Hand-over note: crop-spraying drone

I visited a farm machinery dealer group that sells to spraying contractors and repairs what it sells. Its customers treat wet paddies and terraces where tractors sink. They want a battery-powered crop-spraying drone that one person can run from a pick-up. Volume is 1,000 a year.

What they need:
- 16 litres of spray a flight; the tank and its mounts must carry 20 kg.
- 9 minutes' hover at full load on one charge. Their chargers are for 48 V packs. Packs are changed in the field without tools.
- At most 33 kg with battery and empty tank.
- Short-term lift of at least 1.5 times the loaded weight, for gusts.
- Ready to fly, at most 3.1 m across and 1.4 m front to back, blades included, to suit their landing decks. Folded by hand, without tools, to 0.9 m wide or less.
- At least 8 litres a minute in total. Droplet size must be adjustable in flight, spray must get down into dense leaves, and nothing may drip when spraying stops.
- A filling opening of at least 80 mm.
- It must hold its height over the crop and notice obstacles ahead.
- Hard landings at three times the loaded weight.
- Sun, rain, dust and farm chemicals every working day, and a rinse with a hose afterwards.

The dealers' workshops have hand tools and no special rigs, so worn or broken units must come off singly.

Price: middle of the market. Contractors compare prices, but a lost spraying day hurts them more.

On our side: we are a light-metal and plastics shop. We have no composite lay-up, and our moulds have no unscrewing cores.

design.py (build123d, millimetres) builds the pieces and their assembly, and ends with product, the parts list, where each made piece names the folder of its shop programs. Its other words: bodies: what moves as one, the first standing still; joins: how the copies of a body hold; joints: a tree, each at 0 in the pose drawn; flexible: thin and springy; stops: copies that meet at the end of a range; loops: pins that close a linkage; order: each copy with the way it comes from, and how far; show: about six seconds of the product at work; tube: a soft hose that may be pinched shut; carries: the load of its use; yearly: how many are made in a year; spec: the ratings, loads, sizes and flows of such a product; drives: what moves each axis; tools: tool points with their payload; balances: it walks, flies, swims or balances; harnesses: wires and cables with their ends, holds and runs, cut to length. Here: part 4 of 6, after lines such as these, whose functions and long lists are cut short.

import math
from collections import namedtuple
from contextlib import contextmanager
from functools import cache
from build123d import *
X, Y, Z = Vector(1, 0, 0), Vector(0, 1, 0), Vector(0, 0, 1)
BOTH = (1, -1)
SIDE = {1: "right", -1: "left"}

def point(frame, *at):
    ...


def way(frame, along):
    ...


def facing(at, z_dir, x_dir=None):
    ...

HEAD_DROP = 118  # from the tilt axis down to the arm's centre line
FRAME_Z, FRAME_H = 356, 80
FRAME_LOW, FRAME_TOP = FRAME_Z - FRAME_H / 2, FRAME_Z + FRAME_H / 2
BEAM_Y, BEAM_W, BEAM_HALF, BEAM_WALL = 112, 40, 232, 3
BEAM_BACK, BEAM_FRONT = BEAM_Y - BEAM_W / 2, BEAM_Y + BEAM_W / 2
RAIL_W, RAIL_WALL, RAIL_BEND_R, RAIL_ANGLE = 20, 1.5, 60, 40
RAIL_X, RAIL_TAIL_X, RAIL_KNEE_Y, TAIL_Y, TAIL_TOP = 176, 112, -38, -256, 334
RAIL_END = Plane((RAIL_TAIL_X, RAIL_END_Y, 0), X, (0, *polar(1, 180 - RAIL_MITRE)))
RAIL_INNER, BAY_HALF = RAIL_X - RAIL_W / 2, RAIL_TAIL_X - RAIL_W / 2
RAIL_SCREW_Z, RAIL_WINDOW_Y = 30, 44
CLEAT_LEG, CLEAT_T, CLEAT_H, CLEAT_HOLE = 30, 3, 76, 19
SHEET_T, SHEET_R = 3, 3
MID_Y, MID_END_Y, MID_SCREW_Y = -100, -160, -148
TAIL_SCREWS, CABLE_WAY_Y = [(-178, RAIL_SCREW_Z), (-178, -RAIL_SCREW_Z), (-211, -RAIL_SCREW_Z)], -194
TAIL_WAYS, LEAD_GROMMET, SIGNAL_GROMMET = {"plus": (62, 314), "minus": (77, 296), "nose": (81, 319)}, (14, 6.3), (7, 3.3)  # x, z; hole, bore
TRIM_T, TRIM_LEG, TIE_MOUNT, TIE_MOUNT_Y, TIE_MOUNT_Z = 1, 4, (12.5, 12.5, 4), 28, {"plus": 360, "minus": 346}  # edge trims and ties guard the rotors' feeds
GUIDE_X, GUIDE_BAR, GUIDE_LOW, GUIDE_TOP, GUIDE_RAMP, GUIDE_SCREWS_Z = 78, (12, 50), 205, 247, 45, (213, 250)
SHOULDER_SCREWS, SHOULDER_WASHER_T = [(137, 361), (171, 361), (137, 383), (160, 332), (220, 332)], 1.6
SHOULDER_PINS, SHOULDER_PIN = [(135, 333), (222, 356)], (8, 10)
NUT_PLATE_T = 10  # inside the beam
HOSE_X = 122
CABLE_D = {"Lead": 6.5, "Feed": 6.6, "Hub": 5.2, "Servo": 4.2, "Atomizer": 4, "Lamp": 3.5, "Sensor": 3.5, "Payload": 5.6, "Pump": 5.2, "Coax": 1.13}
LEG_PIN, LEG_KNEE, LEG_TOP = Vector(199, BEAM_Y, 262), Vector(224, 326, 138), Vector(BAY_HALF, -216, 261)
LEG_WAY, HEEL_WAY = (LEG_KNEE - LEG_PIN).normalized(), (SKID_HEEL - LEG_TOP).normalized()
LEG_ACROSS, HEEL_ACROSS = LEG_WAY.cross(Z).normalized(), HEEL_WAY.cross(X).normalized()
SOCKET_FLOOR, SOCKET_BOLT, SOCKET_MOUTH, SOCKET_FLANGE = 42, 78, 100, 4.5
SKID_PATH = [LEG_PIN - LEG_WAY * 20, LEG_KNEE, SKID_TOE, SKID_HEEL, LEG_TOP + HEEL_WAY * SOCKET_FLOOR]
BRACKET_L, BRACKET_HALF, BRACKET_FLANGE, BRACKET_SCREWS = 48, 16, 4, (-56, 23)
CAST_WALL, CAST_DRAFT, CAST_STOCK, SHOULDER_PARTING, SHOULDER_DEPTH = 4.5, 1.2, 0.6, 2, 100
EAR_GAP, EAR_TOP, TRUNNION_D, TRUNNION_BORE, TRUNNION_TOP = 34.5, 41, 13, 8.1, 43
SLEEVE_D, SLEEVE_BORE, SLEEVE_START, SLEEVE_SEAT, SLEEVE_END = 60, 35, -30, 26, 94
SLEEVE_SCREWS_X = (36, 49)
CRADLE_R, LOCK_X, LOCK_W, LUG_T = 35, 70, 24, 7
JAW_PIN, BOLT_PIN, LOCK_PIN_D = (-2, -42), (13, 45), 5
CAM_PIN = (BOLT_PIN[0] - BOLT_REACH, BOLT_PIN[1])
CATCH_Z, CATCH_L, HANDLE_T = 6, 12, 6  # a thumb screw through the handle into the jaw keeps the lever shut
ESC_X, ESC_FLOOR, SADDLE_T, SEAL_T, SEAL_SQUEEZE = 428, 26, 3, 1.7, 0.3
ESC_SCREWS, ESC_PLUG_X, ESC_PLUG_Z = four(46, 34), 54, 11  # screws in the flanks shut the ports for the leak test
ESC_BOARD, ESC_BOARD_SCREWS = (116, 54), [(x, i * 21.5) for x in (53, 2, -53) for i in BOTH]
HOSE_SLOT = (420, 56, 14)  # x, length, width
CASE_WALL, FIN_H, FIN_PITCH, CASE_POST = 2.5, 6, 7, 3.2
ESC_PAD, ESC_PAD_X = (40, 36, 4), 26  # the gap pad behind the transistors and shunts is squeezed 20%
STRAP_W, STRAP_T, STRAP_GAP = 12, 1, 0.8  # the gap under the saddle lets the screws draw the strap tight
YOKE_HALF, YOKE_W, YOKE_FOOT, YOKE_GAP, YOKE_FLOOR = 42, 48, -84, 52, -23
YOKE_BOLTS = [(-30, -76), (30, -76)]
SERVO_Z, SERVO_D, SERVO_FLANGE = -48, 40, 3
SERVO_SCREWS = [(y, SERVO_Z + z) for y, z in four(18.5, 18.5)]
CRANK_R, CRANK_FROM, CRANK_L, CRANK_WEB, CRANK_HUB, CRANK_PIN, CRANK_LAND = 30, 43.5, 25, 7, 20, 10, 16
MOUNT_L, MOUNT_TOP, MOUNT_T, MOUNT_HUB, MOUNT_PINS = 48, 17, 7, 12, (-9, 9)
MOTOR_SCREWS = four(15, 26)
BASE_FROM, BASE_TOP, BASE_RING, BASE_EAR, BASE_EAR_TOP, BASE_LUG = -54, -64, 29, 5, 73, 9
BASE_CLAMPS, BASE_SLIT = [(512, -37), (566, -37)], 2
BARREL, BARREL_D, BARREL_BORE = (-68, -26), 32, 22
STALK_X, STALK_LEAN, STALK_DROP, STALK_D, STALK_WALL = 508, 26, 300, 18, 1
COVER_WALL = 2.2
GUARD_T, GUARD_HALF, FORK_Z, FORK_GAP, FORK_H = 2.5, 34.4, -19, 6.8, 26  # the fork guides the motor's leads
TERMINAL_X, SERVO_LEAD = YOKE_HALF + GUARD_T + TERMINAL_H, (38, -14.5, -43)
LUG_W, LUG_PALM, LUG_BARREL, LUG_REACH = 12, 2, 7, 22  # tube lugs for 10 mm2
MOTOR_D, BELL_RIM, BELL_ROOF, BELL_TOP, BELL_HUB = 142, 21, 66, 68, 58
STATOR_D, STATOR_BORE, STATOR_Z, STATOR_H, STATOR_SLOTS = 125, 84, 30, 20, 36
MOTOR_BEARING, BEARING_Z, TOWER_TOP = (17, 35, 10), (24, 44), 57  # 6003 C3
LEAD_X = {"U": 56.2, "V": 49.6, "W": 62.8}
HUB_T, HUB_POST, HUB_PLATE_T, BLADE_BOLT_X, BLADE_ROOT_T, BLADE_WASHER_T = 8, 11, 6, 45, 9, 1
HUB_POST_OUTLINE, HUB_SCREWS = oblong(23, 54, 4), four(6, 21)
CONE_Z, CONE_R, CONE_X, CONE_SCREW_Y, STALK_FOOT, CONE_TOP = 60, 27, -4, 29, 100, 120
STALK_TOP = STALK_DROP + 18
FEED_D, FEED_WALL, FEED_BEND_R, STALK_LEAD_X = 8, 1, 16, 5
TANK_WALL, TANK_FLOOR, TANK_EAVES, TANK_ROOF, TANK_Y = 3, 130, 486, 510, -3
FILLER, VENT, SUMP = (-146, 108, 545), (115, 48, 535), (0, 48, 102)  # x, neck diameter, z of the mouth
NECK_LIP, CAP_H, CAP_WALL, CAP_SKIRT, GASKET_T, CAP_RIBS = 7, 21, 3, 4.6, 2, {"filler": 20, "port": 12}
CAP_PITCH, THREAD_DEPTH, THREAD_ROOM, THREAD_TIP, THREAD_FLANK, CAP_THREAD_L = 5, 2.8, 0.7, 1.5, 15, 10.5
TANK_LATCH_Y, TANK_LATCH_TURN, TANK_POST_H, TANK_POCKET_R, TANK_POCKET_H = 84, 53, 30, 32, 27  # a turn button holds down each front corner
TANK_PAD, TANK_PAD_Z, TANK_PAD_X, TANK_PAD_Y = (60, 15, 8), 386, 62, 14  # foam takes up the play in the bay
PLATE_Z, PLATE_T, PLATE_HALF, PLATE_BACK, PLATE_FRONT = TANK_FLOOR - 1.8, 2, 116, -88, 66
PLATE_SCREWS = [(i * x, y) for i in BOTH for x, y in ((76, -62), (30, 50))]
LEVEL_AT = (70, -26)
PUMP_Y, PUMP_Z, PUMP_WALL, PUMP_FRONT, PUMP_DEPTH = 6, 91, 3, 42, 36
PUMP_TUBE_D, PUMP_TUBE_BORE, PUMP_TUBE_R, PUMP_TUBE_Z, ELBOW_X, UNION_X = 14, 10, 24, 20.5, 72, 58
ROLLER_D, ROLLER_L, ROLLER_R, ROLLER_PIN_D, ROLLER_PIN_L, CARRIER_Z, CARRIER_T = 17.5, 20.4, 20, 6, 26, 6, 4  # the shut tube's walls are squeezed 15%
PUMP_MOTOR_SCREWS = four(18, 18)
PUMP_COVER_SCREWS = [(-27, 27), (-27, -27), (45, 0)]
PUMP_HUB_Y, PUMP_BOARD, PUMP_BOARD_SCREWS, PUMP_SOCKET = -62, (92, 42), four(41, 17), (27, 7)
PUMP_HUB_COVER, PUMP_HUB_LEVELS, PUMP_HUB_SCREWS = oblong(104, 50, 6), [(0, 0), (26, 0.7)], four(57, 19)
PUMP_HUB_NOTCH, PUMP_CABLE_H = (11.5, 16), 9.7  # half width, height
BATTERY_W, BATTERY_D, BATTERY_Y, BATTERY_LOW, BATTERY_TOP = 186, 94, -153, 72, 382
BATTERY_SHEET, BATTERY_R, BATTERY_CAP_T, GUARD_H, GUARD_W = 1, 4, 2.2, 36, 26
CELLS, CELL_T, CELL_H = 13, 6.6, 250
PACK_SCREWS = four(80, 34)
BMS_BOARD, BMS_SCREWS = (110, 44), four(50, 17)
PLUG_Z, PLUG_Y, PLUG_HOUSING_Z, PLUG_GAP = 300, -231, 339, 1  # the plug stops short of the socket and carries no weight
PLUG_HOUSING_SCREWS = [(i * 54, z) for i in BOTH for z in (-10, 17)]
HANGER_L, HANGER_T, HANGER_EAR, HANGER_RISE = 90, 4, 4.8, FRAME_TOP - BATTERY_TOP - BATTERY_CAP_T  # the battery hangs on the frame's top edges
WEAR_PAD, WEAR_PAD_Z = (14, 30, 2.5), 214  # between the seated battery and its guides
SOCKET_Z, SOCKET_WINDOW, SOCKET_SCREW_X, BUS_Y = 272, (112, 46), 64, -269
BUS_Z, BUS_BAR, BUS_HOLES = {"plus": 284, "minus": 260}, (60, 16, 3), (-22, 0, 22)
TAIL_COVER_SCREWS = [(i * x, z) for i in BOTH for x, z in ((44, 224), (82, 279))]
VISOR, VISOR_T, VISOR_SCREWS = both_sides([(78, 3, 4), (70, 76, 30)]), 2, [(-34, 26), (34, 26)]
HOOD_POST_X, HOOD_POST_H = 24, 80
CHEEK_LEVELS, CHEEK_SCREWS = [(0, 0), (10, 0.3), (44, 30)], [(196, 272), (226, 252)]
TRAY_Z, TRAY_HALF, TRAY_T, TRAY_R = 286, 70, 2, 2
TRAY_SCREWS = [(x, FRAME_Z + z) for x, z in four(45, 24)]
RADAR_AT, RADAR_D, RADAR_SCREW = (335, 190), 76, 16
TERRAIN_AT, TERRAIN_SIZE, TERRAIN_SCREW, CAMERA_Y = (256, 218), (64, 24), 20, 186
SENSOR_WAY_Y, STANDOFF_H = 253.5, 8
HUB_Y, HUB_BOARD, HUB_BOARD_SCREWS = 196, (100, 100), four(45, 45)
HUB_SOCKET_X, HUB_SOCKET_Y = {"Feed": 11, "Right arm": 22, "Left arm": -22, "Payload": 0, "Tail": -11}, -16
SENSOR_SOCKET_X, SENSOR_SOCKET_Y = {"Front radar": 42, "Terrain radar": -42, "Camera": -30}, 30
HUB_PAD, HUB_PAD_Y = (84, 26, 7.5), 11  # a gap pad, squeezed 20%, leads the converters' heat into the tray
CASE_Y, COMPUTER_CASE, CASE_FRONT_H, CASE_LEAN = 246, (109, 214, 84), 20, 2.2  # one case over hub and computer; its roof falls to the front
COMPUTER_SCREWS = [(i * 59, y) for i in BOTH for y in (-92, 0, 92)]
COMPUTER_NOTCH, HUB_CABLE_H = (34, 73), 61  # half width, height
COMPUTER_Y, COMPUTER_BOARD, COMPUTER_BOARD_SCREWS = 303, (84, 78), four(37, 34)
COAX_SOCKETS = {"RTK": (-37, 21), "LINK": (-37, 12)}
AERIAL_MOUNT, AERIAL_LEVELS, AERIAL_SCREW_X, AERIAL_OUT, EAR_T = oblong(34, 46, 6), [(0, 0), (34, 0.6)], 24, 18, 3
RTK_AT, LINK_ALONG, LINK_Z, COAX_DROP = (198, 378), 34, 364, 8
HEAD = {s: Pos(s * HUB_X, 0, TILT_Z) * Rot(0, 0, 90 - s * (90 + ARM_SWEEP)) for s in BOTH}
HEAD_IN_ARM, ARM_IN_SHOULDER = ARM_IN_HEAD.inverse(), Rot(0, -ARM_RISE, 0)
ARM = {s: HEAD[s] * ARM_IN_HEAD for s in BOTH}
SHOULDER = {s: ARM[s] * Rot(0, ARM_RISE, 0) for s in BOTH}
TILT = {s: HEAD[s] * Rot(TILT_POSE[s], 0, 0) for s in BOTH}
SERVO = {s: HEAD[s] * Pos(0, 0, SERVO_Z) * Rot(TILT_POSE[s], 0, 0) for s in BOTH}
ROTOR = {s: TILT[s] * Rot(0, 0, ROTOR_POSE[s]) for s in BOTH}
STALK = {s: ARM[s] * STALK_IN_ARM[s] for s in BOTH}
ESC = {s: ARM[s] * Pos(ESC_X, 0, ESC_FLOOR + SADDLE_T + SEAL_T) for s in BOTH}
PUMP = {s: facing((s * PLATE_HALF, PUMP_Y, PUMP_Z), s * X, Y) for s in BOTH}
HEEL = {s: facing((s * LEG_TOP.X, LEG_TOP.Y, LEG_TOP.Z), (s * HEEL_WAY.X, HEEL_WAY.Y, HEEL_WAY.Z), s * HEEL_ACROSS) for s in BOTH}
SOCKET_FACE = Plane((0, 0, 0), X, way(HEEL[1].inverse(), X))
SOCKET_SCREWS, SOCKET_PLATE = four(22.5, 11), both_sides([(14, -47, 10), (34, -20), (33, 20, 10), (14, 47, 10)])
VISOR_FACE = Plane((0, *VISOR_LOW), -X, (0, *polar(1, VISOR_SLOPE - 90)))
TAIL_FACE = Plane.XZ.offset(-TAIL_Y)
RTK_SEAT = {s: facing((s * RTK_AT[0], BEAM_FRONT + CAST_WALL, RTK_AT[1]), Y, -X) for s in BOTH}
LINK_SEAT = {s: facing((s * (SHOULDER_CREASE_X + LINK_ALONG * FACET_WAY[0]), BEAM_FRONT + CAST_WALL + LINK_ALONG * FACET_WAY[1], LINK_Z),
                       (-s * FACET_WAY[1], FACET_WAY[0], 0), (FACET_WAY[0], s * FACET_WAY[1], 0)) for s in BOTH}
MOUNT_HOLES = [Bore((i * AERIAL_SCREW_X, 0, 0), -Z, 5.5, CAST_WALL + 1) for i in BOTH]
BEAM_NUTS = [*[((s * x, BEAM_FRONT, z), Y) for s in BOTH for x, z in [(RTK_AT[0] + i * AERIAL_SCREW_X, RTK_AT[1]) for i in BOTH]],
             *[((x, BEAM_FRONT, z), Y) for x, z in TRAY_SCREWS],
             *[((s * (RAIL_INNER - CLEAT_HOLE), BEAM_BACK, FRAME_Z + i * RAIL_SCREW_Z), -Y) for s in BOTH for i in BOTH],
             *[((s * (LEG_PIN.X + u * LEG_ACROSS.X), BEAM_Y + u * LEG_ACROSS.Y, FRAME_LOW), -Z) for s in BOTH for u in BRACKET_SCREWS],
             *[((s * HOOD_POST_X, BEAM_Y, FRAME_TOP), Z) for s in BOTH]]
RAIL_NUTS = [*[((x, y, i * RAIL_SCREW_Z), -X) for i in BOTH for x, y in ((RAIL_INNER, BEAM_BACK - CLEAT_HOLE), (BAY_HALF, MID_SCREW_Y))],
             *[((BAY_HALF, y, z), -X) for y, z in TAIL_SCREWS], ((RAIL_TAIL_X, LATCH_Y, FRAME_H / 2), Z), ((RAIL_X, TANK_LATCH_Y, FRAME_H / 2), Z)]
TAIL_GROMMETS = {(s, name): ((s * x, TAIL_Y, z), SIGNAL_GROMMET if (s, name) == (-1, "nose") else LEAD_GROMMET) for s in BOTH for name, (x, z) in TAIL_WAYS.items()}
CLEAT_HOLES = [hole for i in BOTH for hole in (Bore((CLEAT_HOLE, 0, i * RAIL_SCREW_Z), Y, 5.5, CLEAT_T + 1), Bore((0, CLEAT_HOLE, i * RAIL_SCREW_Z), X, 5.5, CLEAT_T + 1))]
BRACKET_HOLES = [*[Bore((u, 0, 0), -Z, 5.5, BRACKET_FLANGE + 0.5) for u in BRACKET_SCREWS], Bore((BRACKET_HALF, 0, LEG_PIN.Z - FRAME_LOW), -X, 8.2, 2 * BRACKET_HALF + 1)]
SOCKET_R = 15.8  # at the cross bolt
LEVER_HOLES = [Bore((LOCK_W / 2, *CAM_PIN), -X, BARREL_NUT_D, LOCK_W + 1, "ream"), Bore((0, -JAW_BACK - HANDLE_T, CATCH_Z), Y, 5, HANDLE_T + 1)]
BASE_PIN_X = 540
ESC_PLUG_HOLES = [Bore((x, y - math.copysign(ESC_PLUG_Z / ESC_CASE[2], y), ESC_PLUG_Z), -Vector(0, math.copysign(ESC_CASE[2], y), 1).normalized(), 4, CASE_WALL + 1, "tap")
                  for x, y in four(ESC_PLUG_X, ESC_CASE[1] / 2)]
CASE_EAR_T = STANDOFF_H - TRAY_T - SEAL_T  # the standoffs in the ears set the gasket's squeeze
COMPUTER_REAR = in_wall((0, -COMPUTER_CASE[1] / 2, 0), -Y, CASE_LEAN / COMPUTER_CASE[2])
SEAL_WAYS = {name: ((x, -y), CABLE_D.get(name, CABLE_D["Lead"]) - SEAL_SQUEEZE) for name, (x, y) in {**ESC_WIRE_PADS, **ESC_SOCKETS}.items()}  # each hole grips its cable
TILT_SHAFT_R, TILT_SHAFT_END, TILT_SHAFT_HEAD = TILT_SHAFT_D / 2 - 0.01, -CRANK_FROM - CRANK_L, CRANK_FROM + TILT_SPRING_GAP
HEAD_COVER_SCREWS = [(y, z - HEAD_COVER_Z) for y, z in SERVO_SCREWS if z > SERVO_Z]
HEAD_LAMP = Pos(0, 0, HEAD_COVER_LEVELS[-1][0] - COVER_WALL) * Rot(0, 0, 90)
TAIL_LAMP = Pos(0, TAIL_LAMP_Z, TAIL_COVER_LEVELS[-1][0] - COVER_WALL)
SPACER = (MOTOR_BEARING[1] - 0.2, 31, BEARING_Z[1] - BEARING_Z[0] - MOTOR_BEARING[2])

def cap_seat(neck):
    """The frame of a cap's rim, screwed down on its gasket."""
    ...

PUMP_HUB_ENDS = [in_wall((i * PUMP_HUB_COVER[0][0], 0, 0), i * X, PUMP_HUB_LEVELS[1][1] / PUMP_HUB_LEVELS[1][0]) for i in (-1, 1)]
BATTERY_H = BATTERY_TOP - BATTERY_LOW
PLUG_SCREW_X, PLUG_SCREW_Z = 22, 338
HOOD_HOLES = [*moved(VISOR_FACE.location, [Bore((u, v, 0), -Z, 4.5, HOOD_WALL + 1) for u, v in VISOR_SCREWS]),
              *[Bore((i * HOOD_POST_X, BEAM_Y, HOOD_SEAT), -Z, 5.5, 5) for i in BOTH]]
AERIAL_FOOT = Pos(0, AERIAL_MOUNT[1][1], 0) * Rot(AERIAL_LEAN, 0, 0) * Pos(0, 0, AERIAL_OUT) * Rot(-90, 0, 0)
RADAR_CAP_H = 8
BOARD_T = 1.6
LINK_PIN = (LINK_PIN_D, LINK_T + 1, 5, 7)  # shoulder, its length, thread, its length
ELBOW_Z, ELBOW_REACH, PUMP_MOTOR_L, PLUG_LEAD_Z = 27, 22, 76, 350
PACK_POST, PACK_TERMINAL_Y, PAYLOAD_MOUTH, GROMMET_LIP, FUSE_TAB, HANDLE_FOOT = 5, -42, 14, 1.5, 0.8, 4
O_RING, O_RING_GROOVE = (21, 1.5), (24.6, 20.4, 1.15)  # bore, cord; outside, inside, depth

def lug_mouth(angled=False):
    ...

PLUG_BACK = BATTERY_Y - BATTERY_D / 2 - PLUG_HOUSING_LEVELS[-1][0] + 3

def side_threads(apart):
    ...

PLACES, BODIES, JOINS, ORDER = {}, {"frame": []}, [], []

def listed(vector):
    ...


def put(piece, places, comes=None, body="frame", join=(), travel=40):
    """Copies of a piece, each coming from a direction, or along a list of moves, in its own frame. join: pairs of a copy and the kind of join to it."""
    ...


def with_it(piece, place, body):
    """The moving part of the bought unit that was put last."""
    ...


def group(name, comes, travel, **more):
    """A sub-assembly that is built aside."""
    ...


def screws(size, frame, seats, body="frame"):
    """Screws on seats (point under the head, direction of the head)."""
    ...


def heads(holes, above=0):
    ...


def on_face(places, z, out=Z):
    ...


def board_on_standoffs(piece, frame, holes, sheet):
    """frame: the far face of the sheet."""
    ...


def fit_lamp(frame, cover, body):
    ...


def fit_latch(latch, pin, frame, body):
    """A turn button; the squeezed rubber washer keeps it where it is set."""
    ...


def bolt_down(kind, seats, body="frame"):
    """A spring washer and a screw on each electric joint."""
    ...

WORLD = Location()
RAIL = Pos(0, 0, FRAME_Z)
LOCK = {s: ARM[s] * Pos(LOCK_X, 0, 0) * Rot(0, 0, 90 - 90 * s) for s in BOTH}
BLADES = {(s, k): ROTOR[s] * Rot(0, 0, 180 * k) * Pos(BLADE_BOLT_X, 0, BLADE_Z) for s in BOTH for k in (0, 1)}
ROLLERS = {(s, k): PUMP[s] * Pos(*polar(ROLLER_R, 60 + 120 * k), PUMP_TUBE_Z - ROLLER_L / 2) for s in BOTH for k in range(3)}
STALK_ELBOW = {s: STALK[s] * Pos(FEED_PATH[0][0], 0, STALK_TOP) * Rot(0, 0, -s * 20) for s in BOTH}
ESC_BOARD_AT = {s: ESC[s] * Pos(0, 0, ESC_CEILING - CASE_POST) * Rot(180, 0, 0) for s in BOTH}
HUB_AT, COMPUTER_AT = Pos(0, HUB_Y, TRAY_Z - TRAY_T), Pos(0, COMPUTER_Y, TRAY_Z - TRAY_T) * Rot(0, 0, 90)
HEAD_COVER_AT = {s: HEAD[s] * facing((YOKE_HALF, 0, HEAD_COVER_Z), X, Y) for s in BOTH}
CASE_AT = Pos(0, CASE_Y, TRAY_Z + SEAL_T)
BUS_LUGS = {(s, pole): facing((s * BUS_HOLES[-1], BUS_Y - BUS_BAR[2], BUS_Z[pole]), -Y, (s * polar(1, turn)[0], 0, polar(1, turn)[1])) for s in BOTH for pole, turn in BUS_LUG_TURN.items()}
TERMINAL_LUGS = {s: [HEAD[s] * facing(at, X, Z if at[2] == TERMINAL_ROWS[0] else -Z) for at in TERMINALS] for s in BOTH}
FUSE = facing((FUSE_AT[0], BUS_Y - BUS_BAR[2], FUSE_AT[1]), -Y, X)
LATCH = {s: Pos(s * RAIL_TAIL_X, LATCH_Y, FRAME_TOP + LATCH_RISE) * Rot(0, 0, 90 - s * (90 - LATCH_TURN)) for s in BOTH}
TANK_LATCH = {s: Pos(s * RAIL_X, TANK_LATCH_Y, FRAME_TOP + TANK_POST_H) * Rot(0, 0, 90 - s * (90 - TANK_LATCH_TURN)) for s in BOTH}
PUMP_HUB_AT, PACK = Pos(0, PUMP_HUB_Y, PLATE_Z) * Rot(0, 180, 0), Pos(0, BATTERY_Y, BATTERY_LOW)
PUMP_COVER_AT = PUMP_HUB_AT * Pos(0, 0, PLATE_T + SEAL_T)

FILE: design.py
def build_frame():
    beam = put("Front beam", WORLD)
    put("Nut plate", [facing((0, BEAM_FRONT - BEAM_WALL - NUT_PLATE_T * (s < 0), 0), -s * Y, s * X) for s in BOTH], X, join=(beam, "glue"), travel=110)
    put("Rivet nut", [facing(at, out) for at, out in BEAM_NUTS], Z, join=(beam, "crimp"), travel=16)
    put("Payload socket", facing((0, BEAM_Y, FRAME_LOW), -Z), Z)
    put("Socket nut", Pos(0, BEAM_Y, FRAME_LOW + BEAM_WALL), [Z * 32, Y * 45])
    put("Hose grommet", [Pos(s * HOSE_X, BEAM_Y, FRAME_LOW) for s in BOTH], -Z, travel=12)
    for s in BOTH:
        cleat = Pos(s * RAIL_INNER, BEAM_BACK, FRAME_Z) * Rot(0, 0, 225 - 45 * s)
        with group(f"side beam {SIDE[s]}", -Y, 40):
            rail = put(f"Side beam {SIDE[s]}", RAIL)
            put("Rivet nut", [RAIL * facing((s * x, y, z), (s * out.X, 0, out.Z)) for (x, y, z), out in RAIL_NUTS], Z, join=(rail, "crimp"), travel=16)
            put("Window trim", RAIL * Pos(0, RAIL_WINDOW_Y) * Rot(0, 0, 90 - 90 * s) * Pos(0, -RAIL_WINDOW_Y), X, travel=10)
            put("Tie mount", [facing((s * (RAIL_INNER + RAIL_WALL), TIE_MOUNT_Y, z), s * X, Y) for z in TIE_MOUNT_Z.values()], [X * (RAIL_WINDOW_Y - TIE_MOUNT_Y), Z * 30], join=(rail, "glue"))
        put("Corner cleat", cleat, (X + Y).normalized())
        screws("M5x12", cleat, [(Vector(hole.at) + hole.along * CLEAT_T, hole.along) for hole in CLEAT_HOLES])
    put("Middle beam", WORLD, Z, travel=90)
    screws("M5x12", WORLD, [((s * (BAY_HALF - SHEET_T), MID_SCREW_Y, FRAME_Z + i * RAIL_SCREW_Z), -s * X) for s in BOTH for i in BOTH])
    with group("tail", -Z, 100):
        tail = put("Tail frame", WORLD)
        put("Clinch nut M5", [HEEL[s] * SOCKET_FACE.location * facing((u, v, -SHEET_T), -Z) for s in BOTH for u, v in SOCKET_SCREWS], Z, join=(tail, "press"), travel=8)
        put("Battery guide", [Pos(i * GUIDE_X, TAIL_Y + SHEET_T + GUIDE_BAR[1] / 2) for i in BOTH], Y)
        screws("M4x12", WORLD, [((i * GUIDE_X, TAIL_Y, z), -Y) for i in BOTH for z in GUIDE_SCREWS_Z])
        put("Battery socket", WORLD, Y)
        screws("M4x10", WORLD, [((i * SOCKET_SCREW_X, TAIL_Y, SOCKET_Z), -Y) for i in BOTH])
        put("Bus bar", [facing((0, BUS_Y, z), -Y, X) for z in BUS_Z.values()], Z)
        put("Feed fuse", FUSE, Z, travel=10)
        bolt_down("Bus", [FUSE * Pos(0, 0, FUSE_TAB), facing((BUS_HOLES[1], BUS_Y - BUS_BAR[2], BUS_Z["minus"]), -Y)])
        for at, size in TAIL_GROMMETS.values():
            put("Lead grommet" if size == LEAD_GROMMET else "Tail grommet", facing(at, Y), -Z, travel=10)
    for s in BOTH:
        screws("M5x12", WORLD, [((s * (BAY_HALF - SHEET_T), y, FRAME_Z + z), -s * X) for y, z in TAIL_SCREWS])
        put("Notch trim", RAIL * Pos((s - 1) * (BAY_HALF - (SHEET_T - RAIL_WALL) / 2), 0), -s * X, join=(f"Side beam {SIDE[s]}-1", "glue"), travel=12)
        shoulder = put(f"Shoulder {SIDE[s]}", SHOULDER[s], s * Y, travel=110)
        on_shoulder = lambda places, above: [facing((s * x, BEAM_FRONT + CAST_WALL + above, z), Y) for x, z in places]
        put("Shoulder pin", on_shoulder(SHOULDER_PINS, 1 - SHOULDER_PIN[1]), Z, join=(shoulder, "press", beam, "press"), travel=14)
        put("Shoulder washer", on_shoulder(SHOULDER_SCREWS, 0), Z, travel=10)
        put("Screw M8x20", on_shoulder(SHOULDER_SCREWS[:2], SHOULDER_WASHER_T), Z, travel=23)
        put("Black screw M8x20", on_shoulder(SHOULDER_SCREWS[2:], SHOULDER_WASHER_T), Z, travel=23)
        for seat, antenna, size in ((RTK_SEAT[s], "RTK antenna", "M5x16"), (LINK_SEAT[s], "Radio antenna", "M5x8")):
            with group(f"{antenna} {SIDE[s]}", way(seat, Z), 30):
                put("Antenna mount", seat)
                put(antenna, seat * AERIAL_FOOT, Z, travel=14)
                put("Antenna nut", seat * AERIAL_FOOT * facing((0, 0, -3), -Z, X), [Z * 9, Y * -30])
            screws(size, seat, heads(MOUNT_HOLES, EAR_T))


def build_skid(s):
    flip = lambda v: Vector(s * v.X, v.Y, v.Z)
    bracket = facing((s * LEG_PIN.X, BEAM_Y, FRAME_LOW), Z, flip(LEG_ACROSS))
    put("Leg bracket", bracket, -Z)
    screws("M5x14", bracket, [((u, 0, -BRACKET_FLANGE), -Z) for u in BRACKET_SCREWS])
    with group(f"skid {SIDE[s]}", -Z, 120):
        skid = put(f"Skid {SIDE[s]}", WORLD)
        put("Skid plug", facing(flip(SKID_PATH[0]), flip(-LEG_WAY)), Z, join=(skid, "press"), travel=14)
        put("Leg socket", HEEL[s], -Z, travel=70)
        screws("M5x40", HEEL[s], [((SOCKET_R, 0, SOCKET_BOLT), X)])
        put("Lock nut M5", HEEL[s] * facing((-SOCKET_R, 0, SOCKET_BOLT), -X), Z, travel=12)
    screws("M5x10", HEEL[s] * SOCKET_FACE.location, on_face(SOCKET_SCREWS, SOCKET_FLANGE))
    screws("M8x45", bracket, heads(BRACKET_HOLES[-1:]))
    put("Lock nut M8", bracket * facing((-BRACKET_HALF, 0, LEG_PIN.Z - FRAME_LOW), -X), Z, travel=16)


def build_motor(s):
    tilt, rotor = f"tilt {SIDE[s]}", f"rotor {SIDE[s]}"
    base = put("Motor base", TILT[s], body=tilt)
    for z in BEARING_Z[::-1]:
        put("Motor bearing outer", TILT[s] * Pos(0, 0, z), -Z, tilt, (base, "glue"))  # retaining compound
        with_it("Motor bearing inner", TILT[s] * Pos(0, 0, z), rotor)
        if z == BEARING_Z[1]:
            put("Bearing spacer", TILT[s] * Pos(0, 0, z - SPACER[2]), -Z, tilt)
            put("Inner spacer", TILT[s] * Pos(0, 0, z - SPACER[2]), -Z, rotor)
    put("Retaining ring", TILT[s] * Pos(0, 0, BEARING_Z[0] - 1.5), -Z, tilt, (base, "snap"), 12)
    put("Stator", TILT[s], Z, tilt, (base, "glue"))
    with group(f"bell {SIDE[s]}", way(TILT[s], Z), 50):
        bell = put("Motor bell", ROTOR[s], body=rotor)
        put("Magnet ring", ROTOR[s], -Z, rotor, (bell, "glue"))
        count = len(PLACES["Motor bearing inner"])
        shaft = put("Motor shaft", ROTOR[s], Z, rotor, (bell, "press", f"Motor bearing inner-{count - 1}", "press", f"Motor bearing inner-{count}", "press"), 55)
    put("Shaft circlip", ROTOR[s] * Pos(0, 0, BEARING_Z[0] - 1), -Z, rotor, (shaft, "snap"), 12)
    cradle = put("Tilt cradle", TILT[s], -Z, tilt)
    screws("M6x16", TILT[s], on_face(MOTOR_SCREWS, MOUNT_TOP - MOUNT_T, -Z), tilt)
    return cradle


def build_head(s):
    arm, tilt, crank, link = (f"{name} {SIDE[s]}" for name in ("arm", "tilt", "crank", "link"))
    crank_seat = facing((-CRANK_FROM, 0, 0), -X, Y)
    yoke = put("Tilt yoke", HEAD[s], body=arm)
    put("Servo case", HEAD[s] * Pos(0, 0, SERVO_Z), -X, arm, travel=90)
    output = with_it("Servo output", SERVO[s], crank)
    screws("M3x8", HEAD[s], [((-YOKE_HALF - SERVO_FLANGE, y, z), -X) for y, z in SERVO_SCREWS], arm)
    put("Terminal guard", HEAD_COVER_AT[s], Z, arm)
    put("Terminal block", HEAD[s], X, arm)
    screws("M3x12", HEAD[s], [((YOKE_HALF + GUARD_T + EAR_T, y, z), X) for y, z in SERVO_SCREWS[1::2]], arm)
    bonded = ()
    for i in BOTH:
        put("Tilt bearing outer", HEAD[s] * facing((i * CRANK_FROM, 0, 0), i * X), Z, arm, (yoke, "glue"), 12)  # retaining compound
        bonded += (with_it("Tilt bearing inner", HEAD[s] * facing((i * CRANK_FROM, 0, 0), i * X), tilt), "glue")
    with group(f"motor {SIDE[s]}", Z, 50):
        cradle = build_motor(s)
    put("Tilt spring washer", TILT[s] * facing((CRANK_FROM + 0.02, 0, 0), X), Z, tilt, travel=8)
    shaft = put("Tilt shaft", TILT[s] * facing((0, 0, 0), X, Y), Z, tilt, bonded, 120)  # its retaining compound cures under the washer's preload
    put("Cradle pin", [TILT[s] * facing((x, -MOUNT_HUB, 0), Y) for x in MOUNT_PINS], Z, tilt, (cradle, "press", shaft, "press"), 28)
    for frame, body, axle in ((SERVO[s], crank, output), (TILT[s], tilt, shaft)):
        hub = put("Crank", frame * crank_seat, Z, body)
        put("Crank pin", frame * crank_seat * facing((CRANK_HUB / 2, 0, CRANK_PIN), -X), Z, body, (hub, "press", axle, "press"), 24)
    link_seat = facing(point(SERVO[s], TILT_SHAFT_END - 0.5, CRANK_R, 0), way(HEAD[s], -X), way(HEAD[s], -Y))
    bar = put("Tilt link", link_seat, Z, link, travel=12)
    put("Link bush", [link_seat * Pos(0, y, 0) for y in (0, -SERVO_Z)], Z, link, (bar, "press"), 8)
    for frame, body in ((SERVO[s], crank), (TILT[s], tilt)):
        put("Link pin", frame * crank_seat * Pos(CRANK_R, 0, CRANK_L + LINK_PIN[1]), Z, body, travel=16)


def build_atomizer(s, base):
    arm, disc = f"arm {SIDE[s]}", f"disc {SIDE[s]}"
    with group(f"stalk {SIDE[s]}", way(STALK[s], -Z), 60):
        stalk = put("Stalk", STALK[s] * Rot(0, 0, 90 - 90 * s), body=arm, join=(base, "glue"))
        put("Atomizer body", STALK[s], -Z, arm, (stalk, "glue"))
        pipe = put("Feed pipe", STALK[s], -Z, arm, travel=280)
        put("Stalk grommet", STALK[s] * Pos(0, 0, STALK_TOP), Z, arm, (stalk, "press", pipe, "press"), 30)
        put("Atomizer motor", STALK[s], X, arm)
        with_it("Atomizer shaft", STALK[s], disc)
        screws("2.9x9.5", STALK[s], [((CONE_X, i * CONE_SCREW_Y, CONE_Z - 3), -Z) for i in BOTH], arm)
        put("Spray disc", STALK[s], -Z, disc)
        screws("M3x8", STALK[s], [((0, 0, 0), -Z)], disc)
    screws("M4x10", STALK[s], [((0, -s * BARREL_D / 2, STALK_DROP), -s * Y)], arm)  # it passes 2 beyond the bonded stalk's wall
    put("Stalk elbow", STALK_ELBOW[s], [Z * 19, Y * (-60 * s)], arm, (pipe, "press"))  # the pipe goes 18 in, past its toothed collet and seal
    put("Barrel plug", ARM[s] * facing((point(HEAD_IN_ARM, YOKE_HALF, 0, -HEAD_DROP + BARREL[1]).X - 2, s * BARREL[0], BARREL[1]), X), Z, arm, (base, "press"), 20)


def build_arm(s):
    arm, jaw, bolt, lever = (f"{name} {SIDE[s]}" for name in ("arm", "jaw", "bolt", "lever"))
    for turn in (0, 180):
        put("Hinge trunnion", ARM[s] * Rot(turn, 0, 0), -Z, arm, travel=14)
    with group(arm, way(ARM[s], -s * Y), 60):
        tube = put(f"Arm tube {SIDE[s]}", ARM[s], body=arm)
        put("Root sleeve", ARM[s] * facing((0, 0, 0), X, s * Y), -Z, arm, (tube, "glue"), 80)
        put("Root grommet", ARM[s] * facing((SLEEVE_SEAT, 0, 0), -X), Z, arm, travel=45)
        screws("M4x8", ARM[s], [((x, -s * SLEEVE_D / 2, 0), -s * Y) for x in SLEEVE_SCREWS_X], arm)
        base = put(f"Head base {SIDE[s]}", ARM[s], X, arm, (tube, "clamp"), 100)
        screws("M5x20", ARM[s], [((x, s * BASE_LUG, z), s * Y) for x, z in BASE_CLAMPS], arm)
        screws("M4x6", ARM[s], [((BASE_PIN_X, s * BASE_RING, 0), s * Y)], arm)
        with group(f"head {SIDE[s]}", Z, 40):
            build_head(s)
        for i in BOTH:
            seats = [((x, i * (YOKE_W / 2 + BASE_EAR), z), i * Y) for x, z in YOKE_BOLTS]
            put("Yoke washer", [HEAD[s] * facing(*seat) for seat in seats], Z, arm, travel=8)
            screws("M6x16", HEAD[s], [(Vector(at) + out * 1.6, out) for at, out in seats], arm)
        build_atomizer(s, base)
        put("Controller saddle", ESC[s] * Pos(0, 0, -SADDLE_T - SEAL_T), Z, arm, travel=20)
        put("Controller seal", ESC[s] * Pos(0, 0, -SEAL_T), Z, arm, travel=10)
        with group(f"controller {SIDE[s]}", way(ARM[s], Z), 10):
            put("Controller board", ESC_BOARD_AT[s], body=arm)  # its five leads are soldered on the bench, before it is cased
            put("Thermal pad", ESC_BOARD_AT[s] * Pos(ESC_PAD_X, 0, -ESC_PAD[2]), -Z, arm)
            put("Controller case", ESC[s], Z, arm)
            screws("M3x6", ESC_BOARD_AT[s], on_face(ESC_BOARD_SCREWS, BOARD_T), arm)
            screws("M4x6", ESC[s], heads(ESC_PLUG_HOLES), arm)
        put("Controller strap", [ARM[s] * Pos(ESC_X + x, 0, 0) for x, _ in ESC_SCREWS[::2]], -Z, arm, (tube, "clamp"), 60)
        screws("M4x12", ESC[s], on_face(ESC_SCREWS, -SEAL_T - SADDLE_T - STRAP_GAP - STRAP_T, -Z), arm)
        put("Motor lug", TERMINAL_LUGS[s][:3], Z, arm, travel=20)
        put("Phase lug", TERMINAL_LUGS[s][3:], Z, arm, travel=25)
        bolt_down("Terminal", [lug * Pos(0, 0, LUG_PALM) for lug in TERMINAL_LUGS[s]], arm)
    screws("M8x25", ARM[s], [((0, 0, i * TRUNNION_TOP), i * Z) for i in BOTH], arm)
    put("Bus lug", [BUS_LUGS[s, pole] for pole in BUS_Z], Z, travel=20)
    bolt_down("Bus", [BUS_LUGS[s, pole] * Pos(0, 0, LUG_PALM) for pole in BUS_Z])
    with group(jaw, way(LOCK[s], -Y), 40):
        put("Jaw pad", LOCK[s], Y, jaw, (put("Lock jaw", LOCK[s], body=jaw), "glue"))
    with group(lever, way(LOCK[s], (0, -0.6, 0.8)), 50):
        put("Lock lever", LOCK[s], body=lever)
        put("Barrel nut", LOCK[s] * Pos(0, *CAM_PIN), X, bolt, travel=28)
        put("Eye bolt", LOCK[s] * Pos(0, *BOLT_PIN), Y, bolt, travel=24)
    for pin, length, (y, z) in (("Jaw pin", 40, JAW_PIN), ("Bolt pin", 20, BOLT_PIN)):
        put(pin, ARM[s] * facing((LOCK_X - length / 2, s * y, z), X), Z, join=(f"Shoulder {SIDE[s]}-1", "press"), travel=length + 5)
    put("Catch screw", LOCK[s] * facing(LEVER_HOLES[1].at, -Y), Z, f"catch {SIDE[s]}", travel=CATCH_L + 3)


def build_propeller(s):
    rotor = f"rotor {SIDE[s]}"
    top = BELL_TOP + HUB_T + HUB_POST
    put("Blade clamp", ROTOR[s] * Pos(0, 0, BELL_TOP), Z, rotor)
    for k in (0, 1):
        for piece in ("Blade sleeve", "Blade washer"):
            put(piece, BLADES[s, k] * Pos(0, 0, -HUB_POST / 2), Z, rotor)
        put("Blade CCW" if s > 0 else "Blade CW", BLADES[s, k], Z, f"blade {SIDE[s]} {k + 1}")
        put("Blade washer", BLADES[s, k] * Pos(0, 0, BLADE_ROOT_T / 2), Z, rotor)
    put("Clamp plate", ROTOR[s] * Pos(0, 0, top), Z, rotor)
    screws("M5x35", ROTOR[s], on_face(HUB_SCREWS, top + HUB_PLATE_T), rotor)
    screws("M8x25", ROTOR[s], on_face([(i * BLADE_BOLT_X, 0) for i in BOTH], top + HUB_PLATE_T), rotor)


def build_nose():
    with group("avionics", Y, 40):
        tray = put("Nose tray", WORLD)
        put("Camera", Pos(0, CAMERA_Y, TRAY_Z - TRAY_T), -Z)
        screws("M3x6", WORLD, on_face([(i * 13, CAMERA_Y) for i in BOTH], TRAY_Z))
        put("Tray grommet", [Pos(x, SENSOR_WAY_Y, TRAY_Z - TRAY_T) for x in SENSOR_SOCKET_X.values()], -Z, travel=10)
        put("Vent patch", Pos(0, COMPUTER_Y, TRAY_Z), Z, join=(tray, "glue"), travel=10)  # the barometer breathes through it
        put("Standoff", [Pos(x, CASE_Y + y, TRAY_Z - TRAY_T) for x, y in COMPUTER_SCREWS], -Z, join=(tray, "press"), travel=12)
        put("Computer gasket", CASE_AT * Pos(0, 0, -SEAL_T), Z, travel=20)
        put("Hub pad", Pos(0, HUB_Y + HUB_PAD_Y, TRAY_Z - TRAY_T + STANDOFF_H - HUB_PAD[2]), Z, join=(tray, "glue"), travel=20)
        board_on_standoffs("Hub board", HUB_AT, HUB_BOARD_SCREWS, tray)
        board_on_standoffs("Computer board", COMPUTER_AT, COMPUTER_BOARD_SCREWS, tray)
        put("Computer cable seal", CASE_AT * COMPUTER_REAR.location, Y, travel=15)
    screws("M5x12", WORLD, [((x, BEAM_FRONT + TRAY_T, z), Y) for x, z in TRAY_SCREWS])
    put("Terrain radar", Pos(0, *TERRAIN_AT), -Z)
    screws("M4x10", Pos(0, *TERRAIN_AT), [(Vector(at) - along * TRAY_T, -along) for at, along in side_threads(TERRAIN_SCREW)])
    put("Front radar", Pos(0, *RADAR_AT), -Z, travel=80)
    put("Radar cap", [facing((s * TRAY_HALF, *RADAR_AT), s * X, Y) for s in BOTH], Z)
    screws("M4x16", Pos(0, *RADAR_AT), [(Vector(at) - along * (TRAY_T + RADAR_CAP_H), -along) for at, along in side_threads(RADAR_SCREW)])
    put("Computer case", CASE_AT, Z, travel=80)
    screws("M3x6", CASE_AT, on_face(COMPUTER_SCREWS, CASE_EAR_T))


def pad_bay(s):
    for piece, beam, at, out in (("Tank pad", f"Side beam {SIDE[s]}", (s * RAIL_INNER, TANK_PAD_Y), -s * X), ("Tank pad", "Middle beam", (s * TANK_PAD_X, MID_Y), Y),
                                 ("Front tank pad", "Front beam", (s * TANK_PAD_X, BEAM_BACK), -Y)):
        put(piece, facing((*at, TANK_PAD_Z), out, Z.cross(out)), Z, join=(beam + "-1", "glue"), travel=12)


def build_tank():
    tank = put("Tank", WORLD, join=("Side beam right-1", "rests", "Side beam left-1", "rests"))
    seats = [facing((x, y, PLATE_Z), -Z) for x, y in PLATE_SCREWS]
    put("Tank nut seal", seats, Z, travel=6)
    put("Tank nut", seats, Z, join=(tank, "crimp"), travel=16)
    put("Sensor grommet", Pos(*LEVEL_AT, TANK_FLOOR), -Z, travel=12)
    put("Level sensor", Pos(*LEVEL_AT, TANK_FLOOR - GROMMET_LIP), -Z, join=("Sensor grommet-1", "press"), travel=350)
    with group("pumps", -Z, 50):
        plate = put("Pump plate", WORLD)
        board_on_standoffs("Pump board", PUMP_HUB_AT, PUMP_BOARD_SCREWS, plate)
        put("Standoff", [PUMP_HUB_AT * Pos(x, y) for x, y in PUMP_HUB_SCREWS], -Z, join=(plate, "press"), travel=12)
        put("Pump hub gasket", PUMP_HUB_AT * Pos(0, 0, PLATE_T), Z)
        put("Pump cable seal", [PUMP_COVER_AT * wall.location for wall in PUMP_HUB_ENDS], Y, travel=25)
        for s in BOTH:
            build_pump(s)
    screws("M5x12", WORLD, on_face(PLATE_SCREWS, PLATE_Z - PLATE_T, -Z))
    for name, neck, fitting in (("outlet", SUMP, "Strainer"), ("vent", VENT, "Breather"), ("filler", FILLER, None)):
        seat, kind = cap_seat(neck), "Port" if fitting else "Filler"
        body = "frame" if fitting else "filler cap"
        with group(name, way(seat, Z), 4 * CAP_PITCH, lead=CAP_PITCH, at=listed(seat.position)):
            cap = put(f"{kind} cap", seat, body=body)
            if fitting:  # tightened in the cap on the bench
                put("Port O-ring", seat * Pos(0, 0, CAP_H + O_RING_GROOVE[2] / 2), Z, travel=6)
                put(fitting, Pos(point(seat, 0, 0, CAP_H)), way(seat, Z), travel=80)
                put("Port nut", seat * facing((0, 0, CAP_H - CAP_WALL), -Z), Z, travel=70)
            put(f"{kind} gasket", seat * Pos(0, 0, CAP_H - CAP_WALL), -Z, body, (cap, "press"), 70)
    put("Outlet tee", Pos(point(cap_seat(SUMP), 0, 0, CAP_H)), -Z, join=("Strainer-1", "press"), travel=22)


def build_pump(s):
    pump = f"pump {SIDE[s]}"
    put("Pump motor", PUMP[s], -Z, travel=40)
    with_it("Pump shaft", PUMP[s], pump)
    put("Pump housing", PUMP[s], Z)
    screws("M4x10", PUMP[s], on_face(PUMP_MOTOR_SCREWS, PUMP_WALL))
    with group(f"roller carrier {SIDE[s]}", s * X, 40):
        carrier = put("Roller carrier", PUMP[s] * Pos(0, 0, CARRIER_Z), body=pump)
        for k in range(3):
            put("Roller pin", ROLLERS[s, k] * Pos(0, 0, (ROLLER_L - ROLLER_PIN_L) / 2), Z, pump, (carrier, "press", f"Roller carrier-{len(PLACES['Roller carrier']) + 1}", "press"))
            put("Pump roller", ROLLERS[s, k], Z, f"roller {SIDE[s]} {k + 1}")
        put("Roller carrier", PUMP[s] * Pos(0, 0, 2 * PUMP_TUBE_Z - CARRIER_Z) * Rot(180, 0, 0), -Z, pump)
    with group(f"pump tube {SIDE[s]}", s * X, 30):
        tube = put("Pump tube", PUMP[s] * Pos(0, 0, PUMP_TUBE_Z))
        for i, fitting in ((1, "Pump union"), (-1, "Pump elbow")):
            put(fitting, facing((s * (PLATE_HALF + PUMP_TUBE_Z), PUMP_Y, PUMP_Z + i * PUMP_TUBE_R), -s * X, Y), X, join=(tube, "press"), travel=14)
    put("Pump cover", PUMP[s] * Pos(0, 0, PUMP_DEPTH), Z)
    screws("2.9x9.5", PUMP[s], on_face(PUMP_COVER_SCREWS, PUMP_DEPTH + 2.5))


def build_battery():
    put("Cell pack", PACK, body="battery")
    put("Battery board", PACK * Pos(0, 0, CELL_H + PACK_POST), Z, "battery", travel=70)
    screws("M3x6", PACK, on_face(BMS_SCREWS, CELL_H + PACK_POST + BOARD_T), "battery")
    put("Battery collar", PACK * Pos(0, 0, CELL_H), Z, "battery", travel=70)
    seat = facing((0, BATTERY_Y - BATTERY_D / 2, PLUG_HOUSING_Z), -Y, X)
    with group("rear shell", -Y, 60):
        shell = put("Battery shell", PACK, body="battery")
        put("Clinch nut M3", [seat * facing((x, z, -BATTERY_SHEET), -Z) for x, z in PLUG_HOUSING_SCREWS], Z, "battery", (shell, "press"), 6)
    put("Battery shell", PACK * Rot(0, 0, 180), -Y, "battery", travel=60)
    put("Blanking grommet", PACK * Rot(0, 0, 180), -Y, "battery", travel=10)
    with group("battery plug", -Y, 30):
        put("Plug housing", seat, body="battery")
        put("Battery plug", WORLD, Y, "battery", travel=50)
        screws("M4x10", WORLD, [((i * PLUG_SCREW_X, PLUG_BACK - 3, PLUG_SCREW_Z), -Y) for i in BOTH], "battery")
    screws("M3x6", seat, on_face(PLUG_HOUSING_SCREWS, EAR_T), "battery")
    foot, lid = PACK * Rot(180, 0, 0), PACK * Pos(0, 0, BATTERY_H)
    put("Battery cap", [end * Pos(0, 0, BATTERY_CAP_T - GUARD_H) for end in (foot, lid)], Z, "battery")
    screws("M4x12", foot, on_face(PACK_SCREWS, BATTERY_CAP_T), "battery")
    put("Battery hanger", [lid * Pos(0, 0, BATTERY_CAP_T) * Rot(0, 0, turn) for turn in (0, 180)], Z, "battery")
    screws("M4x16", lid, on_face(PACK_SCREWS[::2], BATTERY_CAP_T + HANGER_T), "battery")
    put("Battery handle", lid * Pos(0, PACK_SCREWS[1][1], BATTERY_CAP_T + HANGER_T), Z, "battery")
    screws("M4x20", lid, on_face(PACK_SCREWS[1::2], BATTERY_CAP_T + HANGER_T + HANDLE_FOOT), "battery")
    put("Wear pad", [facing((i * GUIDE_X, BATTERY_Y - BATTERY_D / 2, WEAR_PAD_Z), -Y, X) for i in BOTH], Z, "battery", (shell, "glue"), 8)


def close_covers():
    put("Pump hub cover", PUMP_COVER_AT, Z)
    screws("M3x6", PUMP_HUB_AT, on_face(PUMP_HUB_SCREWS, STANDOFF_H))
    with group("tail cover", -Y, 40):
        fit_lamp(TAIL_FACE.location * TAIL_LAMP, put("Tail cover", TAIL_FACE.location), "frame")
    screws("2.9x9.5", TAIL_FACE.location, on_face(TAIL_COVER_SCREWS, COVER_WALL))
    for s in BOTH:
        arm, seat = f"arm {SIDE[s]}", HEAD_COVER_AT[s]
        with group(f"head cover {SIDE[s]}", way(seat, Z), 40):
            fit_lamp(seat * HEAD_LAMP, put("Head cover", seat, body=arm), arm)
        screws("M3x8", seat, on_face(HEAD_COVER_SCREWS, COVER_WALL), arm)
        put("Beam cap", Pos((s - 1) * RAIL_TAIL_X, 0, FRAME_Z) * RAIL_END.location, Z, join=(f"Side beam {SIDE[s]}-1", "glue"), travel=12)
        put(f"Cheek {SIDE[s]}", facing((s * TRAY_HALF, 0, 0), s * X, s * Y), Z, travel=30)
        screws("2.9x9.5", WORLD, [((s * (TRAY_HALF + COVER_WALL), y, z), s * X) for y, z in CHEEK_SCREWS])
    put("Hood post", [Pos(i * HOOD_POST_X, BEAM_Y, FRAME_TOP) for i in BOTH], Z)
    put("Hood washer", [Pos(i * HOOD_POST_X, BEAM_Y, FRAME_TOP + HOOD_POST_H) for i in BOTH], Z)
    put("Hood", WORLD, Y, travel=330)
    put("Visor", VISOR_FACE.location, Z)
    screws("4.2x9.5", VISOR_FACE.location, on_face(VISOR_SCREWS, VISOR_T))
    screws("M5x14", WORLD, heads(HOOD_HOLES[2:]))


build_frame()
for hand in BOTH:
    build_skid(hand)
for hand in BOTH:
    build_arm(hand)
build_nose()
for hand in BOTH:
    pad_bay(hand)
with group("spray system", Z, 350):
    build_tank()
close_covers()
for hand in BOTH:
    build_propeller(hand)
with group("battery", Z, 340):
    build_battery()

for hand in BOTH:
    put("Latch spacer", LATCH[hand], Z, travel=10)
    fit_latch("Battery latch", "Latch pin", LATCH[hand], f"latch {SIDE[hand]}")
for hand in BOTH:
    put("Latch post", TANK_LATCH[hand] * Pos(0, 0, -TANK_POST_H), Z, travel=12)
    fit_latch("Tank latch", "Link pin", TANK_LATCH[hand], f"tank latch {SIDE[hand]}")

# ---------------------------------------------------------------- Wiring and hoses
# 48 V, 130 A in loaded hover: cell pack (250 A fuse, switch) > plug > socket > bus bars > 2 x 10 mm2 to each controller board; 15 A fuse > 2 x 1.3 mm2 to the hub board.
# Full thrust takes 165 A an arm. The controllers measure it and allow it for 10 s, which warms the leads by 16 K.
# Rotor motor: controller board (sensorless) > 3 x 10 mm2 > terminal block > stator leads. Servo with its encoder: 48 V behind its own 3 A fuse, and CAN, from the controller board.
# 24 V from the hub board, each rail with its own converter and fuse: right and left atomizer with lamp, pumps, computer (A), sensors and tail lamp (B, also the computer's spare feed).
# CAN joins computer, controllers and servos, and ends in the two controllers; a pulse line to each stands in for it. AUX joins sensors, pump board and battery board, and ends in the last two.
# Stop: the computer drops ENABLE on a stop command, lost arming or a failed rotor, and both inverters switch off. Each also switches off after 0.1 s without a command. Lifting the battery opens SEATED, and its contacts go dead.
def end(on, by, frame, at, out, row=None, **more):
    return {"on": on, "by": by, "at": listed(point(frame, at)), "out": listed(way(frame, out).normalized()), **({"row": listed(way(frame, row))} if row else {}), **more}


def hold(by, frame, at, along, how="by", **more):
    return {how: by, "at": listed(point(frame, at)), "along": listed(way(frame, along).normalized()), **more}


def led(frame, *points):
    """Where the fitter leads a run."""
    return [listed(point(frame, p)) for p in points]


def sided(s, *points):
    return [[s * x, y, z] for x, y, z in points]


def wires(a, b, *cores, first=1):
    """Pin to pin, from cores of (net, size and colour, amps)."""
    return [[net, f"{a}.{first + k}", f"{b}.{1 + k}", kind, amps] for k, (net, kind, amps) in enumerate(cores)]


def supply(rail, amps, back="GND"):
    return (rail, "red", amps), (back, "black", amps)


def pair(bus):
    return (bus + "H", "yellow", 0.05), (bus + "L", "green", 0.05)


def sized(size, cores):
    return [(net, f"{size} {colour}", amps) for net, colour, amps in cores]


def jacketed(name, kind, *cores):
    return {"kind": kind + " cable", "d": CABLE_D[name], "cores": [[net, str(pin), str(pin), colour, amps] for pin, (net, colour, amps) in enumerate(cores, 1)]}


HARNESSES = []


def harness(name, after, a, b, way_there, cores=(), cover=None, cable=None, **holds):
    """One run between two ends."""
    HARNESSES.append({"name": name, "after": after, "ends": {"a": a, "b": b}, "holds": holds, "runs": [{"via": ["a", *way_there, "b"], **({"cover": cover} if cover else {})}],
                      **({"cables": [{**cable, "from": "a", "to": "b"}]} if cable else {"wires": wires("a", "b", *cores)})})


def go_on(name, to, way_there, cores, first=1):
    """Cores of the last cable, from the end of its jacket."""
    HARNESSES[-1]["ends"][name] = to
    HARNESSES[-1]["runs"].append(["b", *way_there, name])
    HARNESSES[-1].setdefault("wires", []).extend(wires("b", name, *cores, first=first))


def on_board(board, ref, **more):
    return {"board": board, "ref": f"J{ref}", **more}


def behind_seal(board, ref, **more):
    """The crimped contacts pass the seal, and the housing goes on after them."""
    return on_board(board, ref, fitted_in_place=True, **more)


def in_lug(copy, frame, size, angled=False, **more):
    return end(copy, f"ring M{size}", frame, *lug_mouth(angled), drawn=copy, after=copy, **more)


def in_case_seal(x, height=HUB_CABLE_H, along=-Z, **more):
    return hold("Computer cable seal-1", CASE_AT * COMPUTER_REAR.location, (x, height, -CASE_WALL / 2), along, **more)


def in_tail(s, name, along):
    at, size = TAIL_GROMMETS[s, name]
    return hold(f"Lead grommet-{list(TAIL_GROMMETS).index((s, name)) + 1}" if size == LEAD_GROMMET else "Tail grommet-1", Pos(at), Y * (SHEET_T / 2), along)


def in_pump_seal(s, front):
    return hold(f"Pump cable seal-{1 + (s < 0)}", PUMP_COVER_AT * PUMP_HUB_ENDS[s < 0].location, (-s * front * PUMP_SOCKET[1], PUMP_CABLE_H, -COVER_WALL / 2), Z)


def in_side_beam(s, entry, z):
    return sided(s, (97, -214, entry), (RAIL_TAIL_X - 1, -186, (entry + z) / 2), (RAIL_TAIL_X + 2, -128, z), (144, -76, z), (RAIL_X - 2, -24, z))


def wire_arm(s, n):
    side, esc, hub, built = SIDE[s], f"Controller board-{n}", "Hub board-1", f"Controller seal-{n}"
    letter = side[0].upper()
    in_seal = lambda name, along: hold(built, ESC[s], (*SEAL_WAYS[name][0], (SEAL_SQUEEZE - SEAL_T) / 2), along, after=f"@controller {side}")
    for k, (pole, net, colour, behind) in enumerate((("plus", "+48V", "red", (58, -271, 310)), ("minus", "GND", "black", (68, -272, 280)))):
        z = TIE_MOUNT_Z[pole]
        harness(f"Power {pole} {side}", esc, in_lug(f"Bus lug-{2 * n + k - 1}", BUS_LUGS[s, pole], 5, fitted_in_place=True), on_board(esc, k + 1), [], [(net, f"10 mm2 silicone {colour}", 65)],
                tail={**in_tail(s, pole, Y), "after": f"@arm {side}"}, seal=in_seal(net, Z),
                tie=hold(f"Tie mount-{2 * n + k - 1}", WORLD, (s * (RAIL_INNER + RAIL_WALL + TIE_MOUNT[2] + 4), TIE_MOUNT_Y, z), Y, "tie", after=f"@arm {side}"))
        HARNESSES[-1]["runs"] = [["a", 42 + 22 * k, *sided(s, behind), "tail"], ["seal", 19.5, "b"],
                                 {"via": ["tail", 333, *in_side_beam(s, 348 - 8 * k, z), "tie", 533, *sided(s, (194, 58, z)),
                                          *led(ARM[s], *[(x, y * (12 * k - 6), drop * (-3 - 8 * k)) for x, y, drop in ((-30, 0, 1), (30, 0, 1), (80, 0.4, 1), (200, 0.8, 0), (350, 1, -0.5))]), "seal"], "cover": "sleeve"}]
    for k, (phase, colour) in enumerate(zip("UVW", ("yellow", "blue", "brown")), -1):
        harness(f"Phase {phase} {side}", esc, on_board(esc, k + 4), in_lug(f"Phase lug-{3 * n + k - 1}", TERMINAL_LUGS[s][k + 4], 6, True, fitted_in_place=True),
                [19.5, "seal", 140, *led(ARM[s], (505, 10 * k, 3), (560, 12 * k, 6))], [(phase, f"10 mm2 silicone {colour}", 65)], seal=in_seal(phase, -Z))
        harness(f"Motor lead {phase} {side}", built, end(f"Stator-{n}", "lead", TILT[s], (LEAD_X[phase], 0, STATOR_Z - 6), -Z), in_lug(f"Motor lug-{3 * n + k - 1}", TERMINAL_LUGS[s][k + 1], 6),
                [(81, 78, 82)[k + 1], *led(HEAD[s], (LEAD_X[phase], 0, FORK_Z + 6), (LEAD_X[phase], 0, FORK_Z - 3))], [(phase, "10 mm2 silicone black", 65)])
    x = HUB_SOCKET_X[side.capitalize() + " arm"]
    harness(f"Arm signal {side}", built, behind_seal(hub, n + 1, after="@avionics", keyed="colour"), behind_seal(esc, 6),
            [66, [x, 169, 336], "case", 850 if s > 0 else 805, *sided(s, (30, 108, 354), (54, 100, 364), (150, 112, 376), (206, 94, 374)),
             *led(ARM[s], (-20, s * 4, 2), (30, s * 8, 2), (120, s * 14, -2), (200, s * 12, -10), (385, s * 5, -11), (412, 5, 6)), "seal", 10],
            cable=jacketed("Hub", "3x2x0.34 screened twisted pair", *supply(f"+24V{letter}>+24V", 2.55, "GND>RET"), *pair("CAN"), ("ENABLE", "white", 0.01), (f"PULSE_{letter}>PULSE", "blue", 0.01)),
            case=in_case_seal(x, along=Z, after="@avionics"), seal=in_seal("Hub", Z))
    harness(f"Servo {side}", built, behind_seal(esc, 7), end(f"Servo case-{n}", "lead", HEAD[s], SERVO_LEAD, X),
            [10, "seal", 295, *led(ARM[s], (430, 7, 4), (455, 4, -10), (520, -8, -10), (575, -11, -10)), *led(HEAD[s], (50, -24, -106), (51, -27, -80), (51, -24, -56))],
            cable=jacketed("Servo", "2x2x0.25 twisted pair", *supply("+48VS", 1.4), *pair("CAN")), seal=in_seal("Servo", -Z))
    harness(f"Atomizer {side}", built, behind_seal(esc, 8), end(f"Atomizer motor-{n}", "lead", STALK[s], (6, 0, CONE_Z), Z),
            [10, "seal", 175 - 5 * s, *led(ARM[s], (426, -6, 12), (431, -s * 15, 3), (440, -s * 27, 2), (468, -s * 44, 12), (495, -s * 48, 22)), "top", 265],
            cable=jacketed("Atomizer", "3x0.25", *supply("+24V", 2.5, "RET"), ("SPIN", "white", 0.01)), seal=in_seal("Atomizer", -Z),
            top=hold(f"Stalk grommet-{n}", STALK[s], (STALK_LEAD_X, 0, STALK_TOP - 3), -Z))
    harness(f"Lamp {side}", built, behind_seal(esc, 9), hold("strip", HEAD[s], (54, 27, -96), Z, body=f"arm {side}"),
            [13.4, "seal", 245, *led(ARM[s], (420, -4, 4), (445, -2, -16), (520, 4, -16), (580, 10, -11))], cable=jacketed("Lamp", "2x0.14", *supply("+24VF", 0.03, "RET")), seal=in_seal("Lamp", -Z))
    go_on("lamp", on_board(f"Lamp board-{n + 1}", 1), [65, *led(HEAD[s], (58, 27, -62), (69, 21, -66))], sized("AWG26", supply("+24VF>+24V", 0.03, "RET>GND")))
    harness(f"Spray hose {side}", built, end(f"Pump union-{n}", "fitting", WORLD, (s * (PLATE_HALF + PUMP_TUBE_Z), PUMP_Y + UNION_X, PUMP_Z + PUMP_TUBE_R), Y, after="@spray system"),
            end(f"Stalk elbow-{n}", "fitting", STALK_ELBOW[s], (-ELBOW_REACH, 0, ELBOW_Z + 2), -X),
            [940, *sided(s, (134, 104, 134), (124, 114, 200), (HOSE_X, BEAM_Y, FRAME_LOW), (146, 112, 352), (206, 93, 362)),
             *led(ARM[s], (-20, s * 3, 9), (30, 0, 9), (110, -s * 12, 7), (190, -s * 15, -4), (290, -s * 6, -12), (365, -s * 5, -9), (HOSE_SLOT[0], -s * 24, 0))], cable=HOSE)
    inlet = (PUMP_Y + ELBOW_X, PUMP_Z - PUMP_TUBE_R)
    harness(f"Suction hose {side}", "Outlet tee-1", end("Outlet tee-1", "fitting", WORLD, (s * ELBOW_REACH, *inlet), s * X),
            end(f"Pump elbow-{n}", "fitting", WORLD, (s * (PLATE_HALF + PUMP_TUBE_Z - ELBOW_REACH), *inlet), -s * X), [92.6], cable=HOSE)
    harness(f"Pump {side}", "@pumps", behind_seal("Pump board-1", n + 1), end(f"Pump motor-{n}", "lead", WORLD, (s * 76, PUMP_Y - 21, PUMP_Z), -Y),
            [15.1, "seal", 64, *sided(s, (71, -47, 105))], cable=jacketed("Pump", "4x0.34", *supply("+24V", 2.5), (f"SPEED_{letter}", "white", 0.01), (f"TACHO_{letter}", "blue", 0.01)), seal=in_pump_seal(s, 1))
    for name, antenna, ref, seat, length, way_there in (("RTK", "RTK", n + 1, RTK_SEAT[s], 260, [(186, 114, 374), (120, 112, 386)]),
                                                        ("LINK", "Radio", n + 3, LINK_SEAT[s], 330, [(240, 108, 384), (120, 112, 383)])):
        x = COAX_SOCKETS[name][1]
        harness(f"{antenna} lead {side}", "@avionics", end(f"{antenna} antenna-{n}", "lead", seat * AERIAL_FOOT, (0, 0, -9), -Z), on_board("Computer board-1", ref, exit=[0, -1, 0]),
                [length, *led(seat, (0, -5, 12), (0, -COAX_DROP, -4)), *sided(s, *way_there, (x + 20, 114, 368)), "case", 150, *sided(s, (x, 185, 351), (x, 222, 326), (x, 250, 302))],
                cable=COAX, case=in_case_seal(s * x, COMPUTER_NOTCH[1] - 0.8))
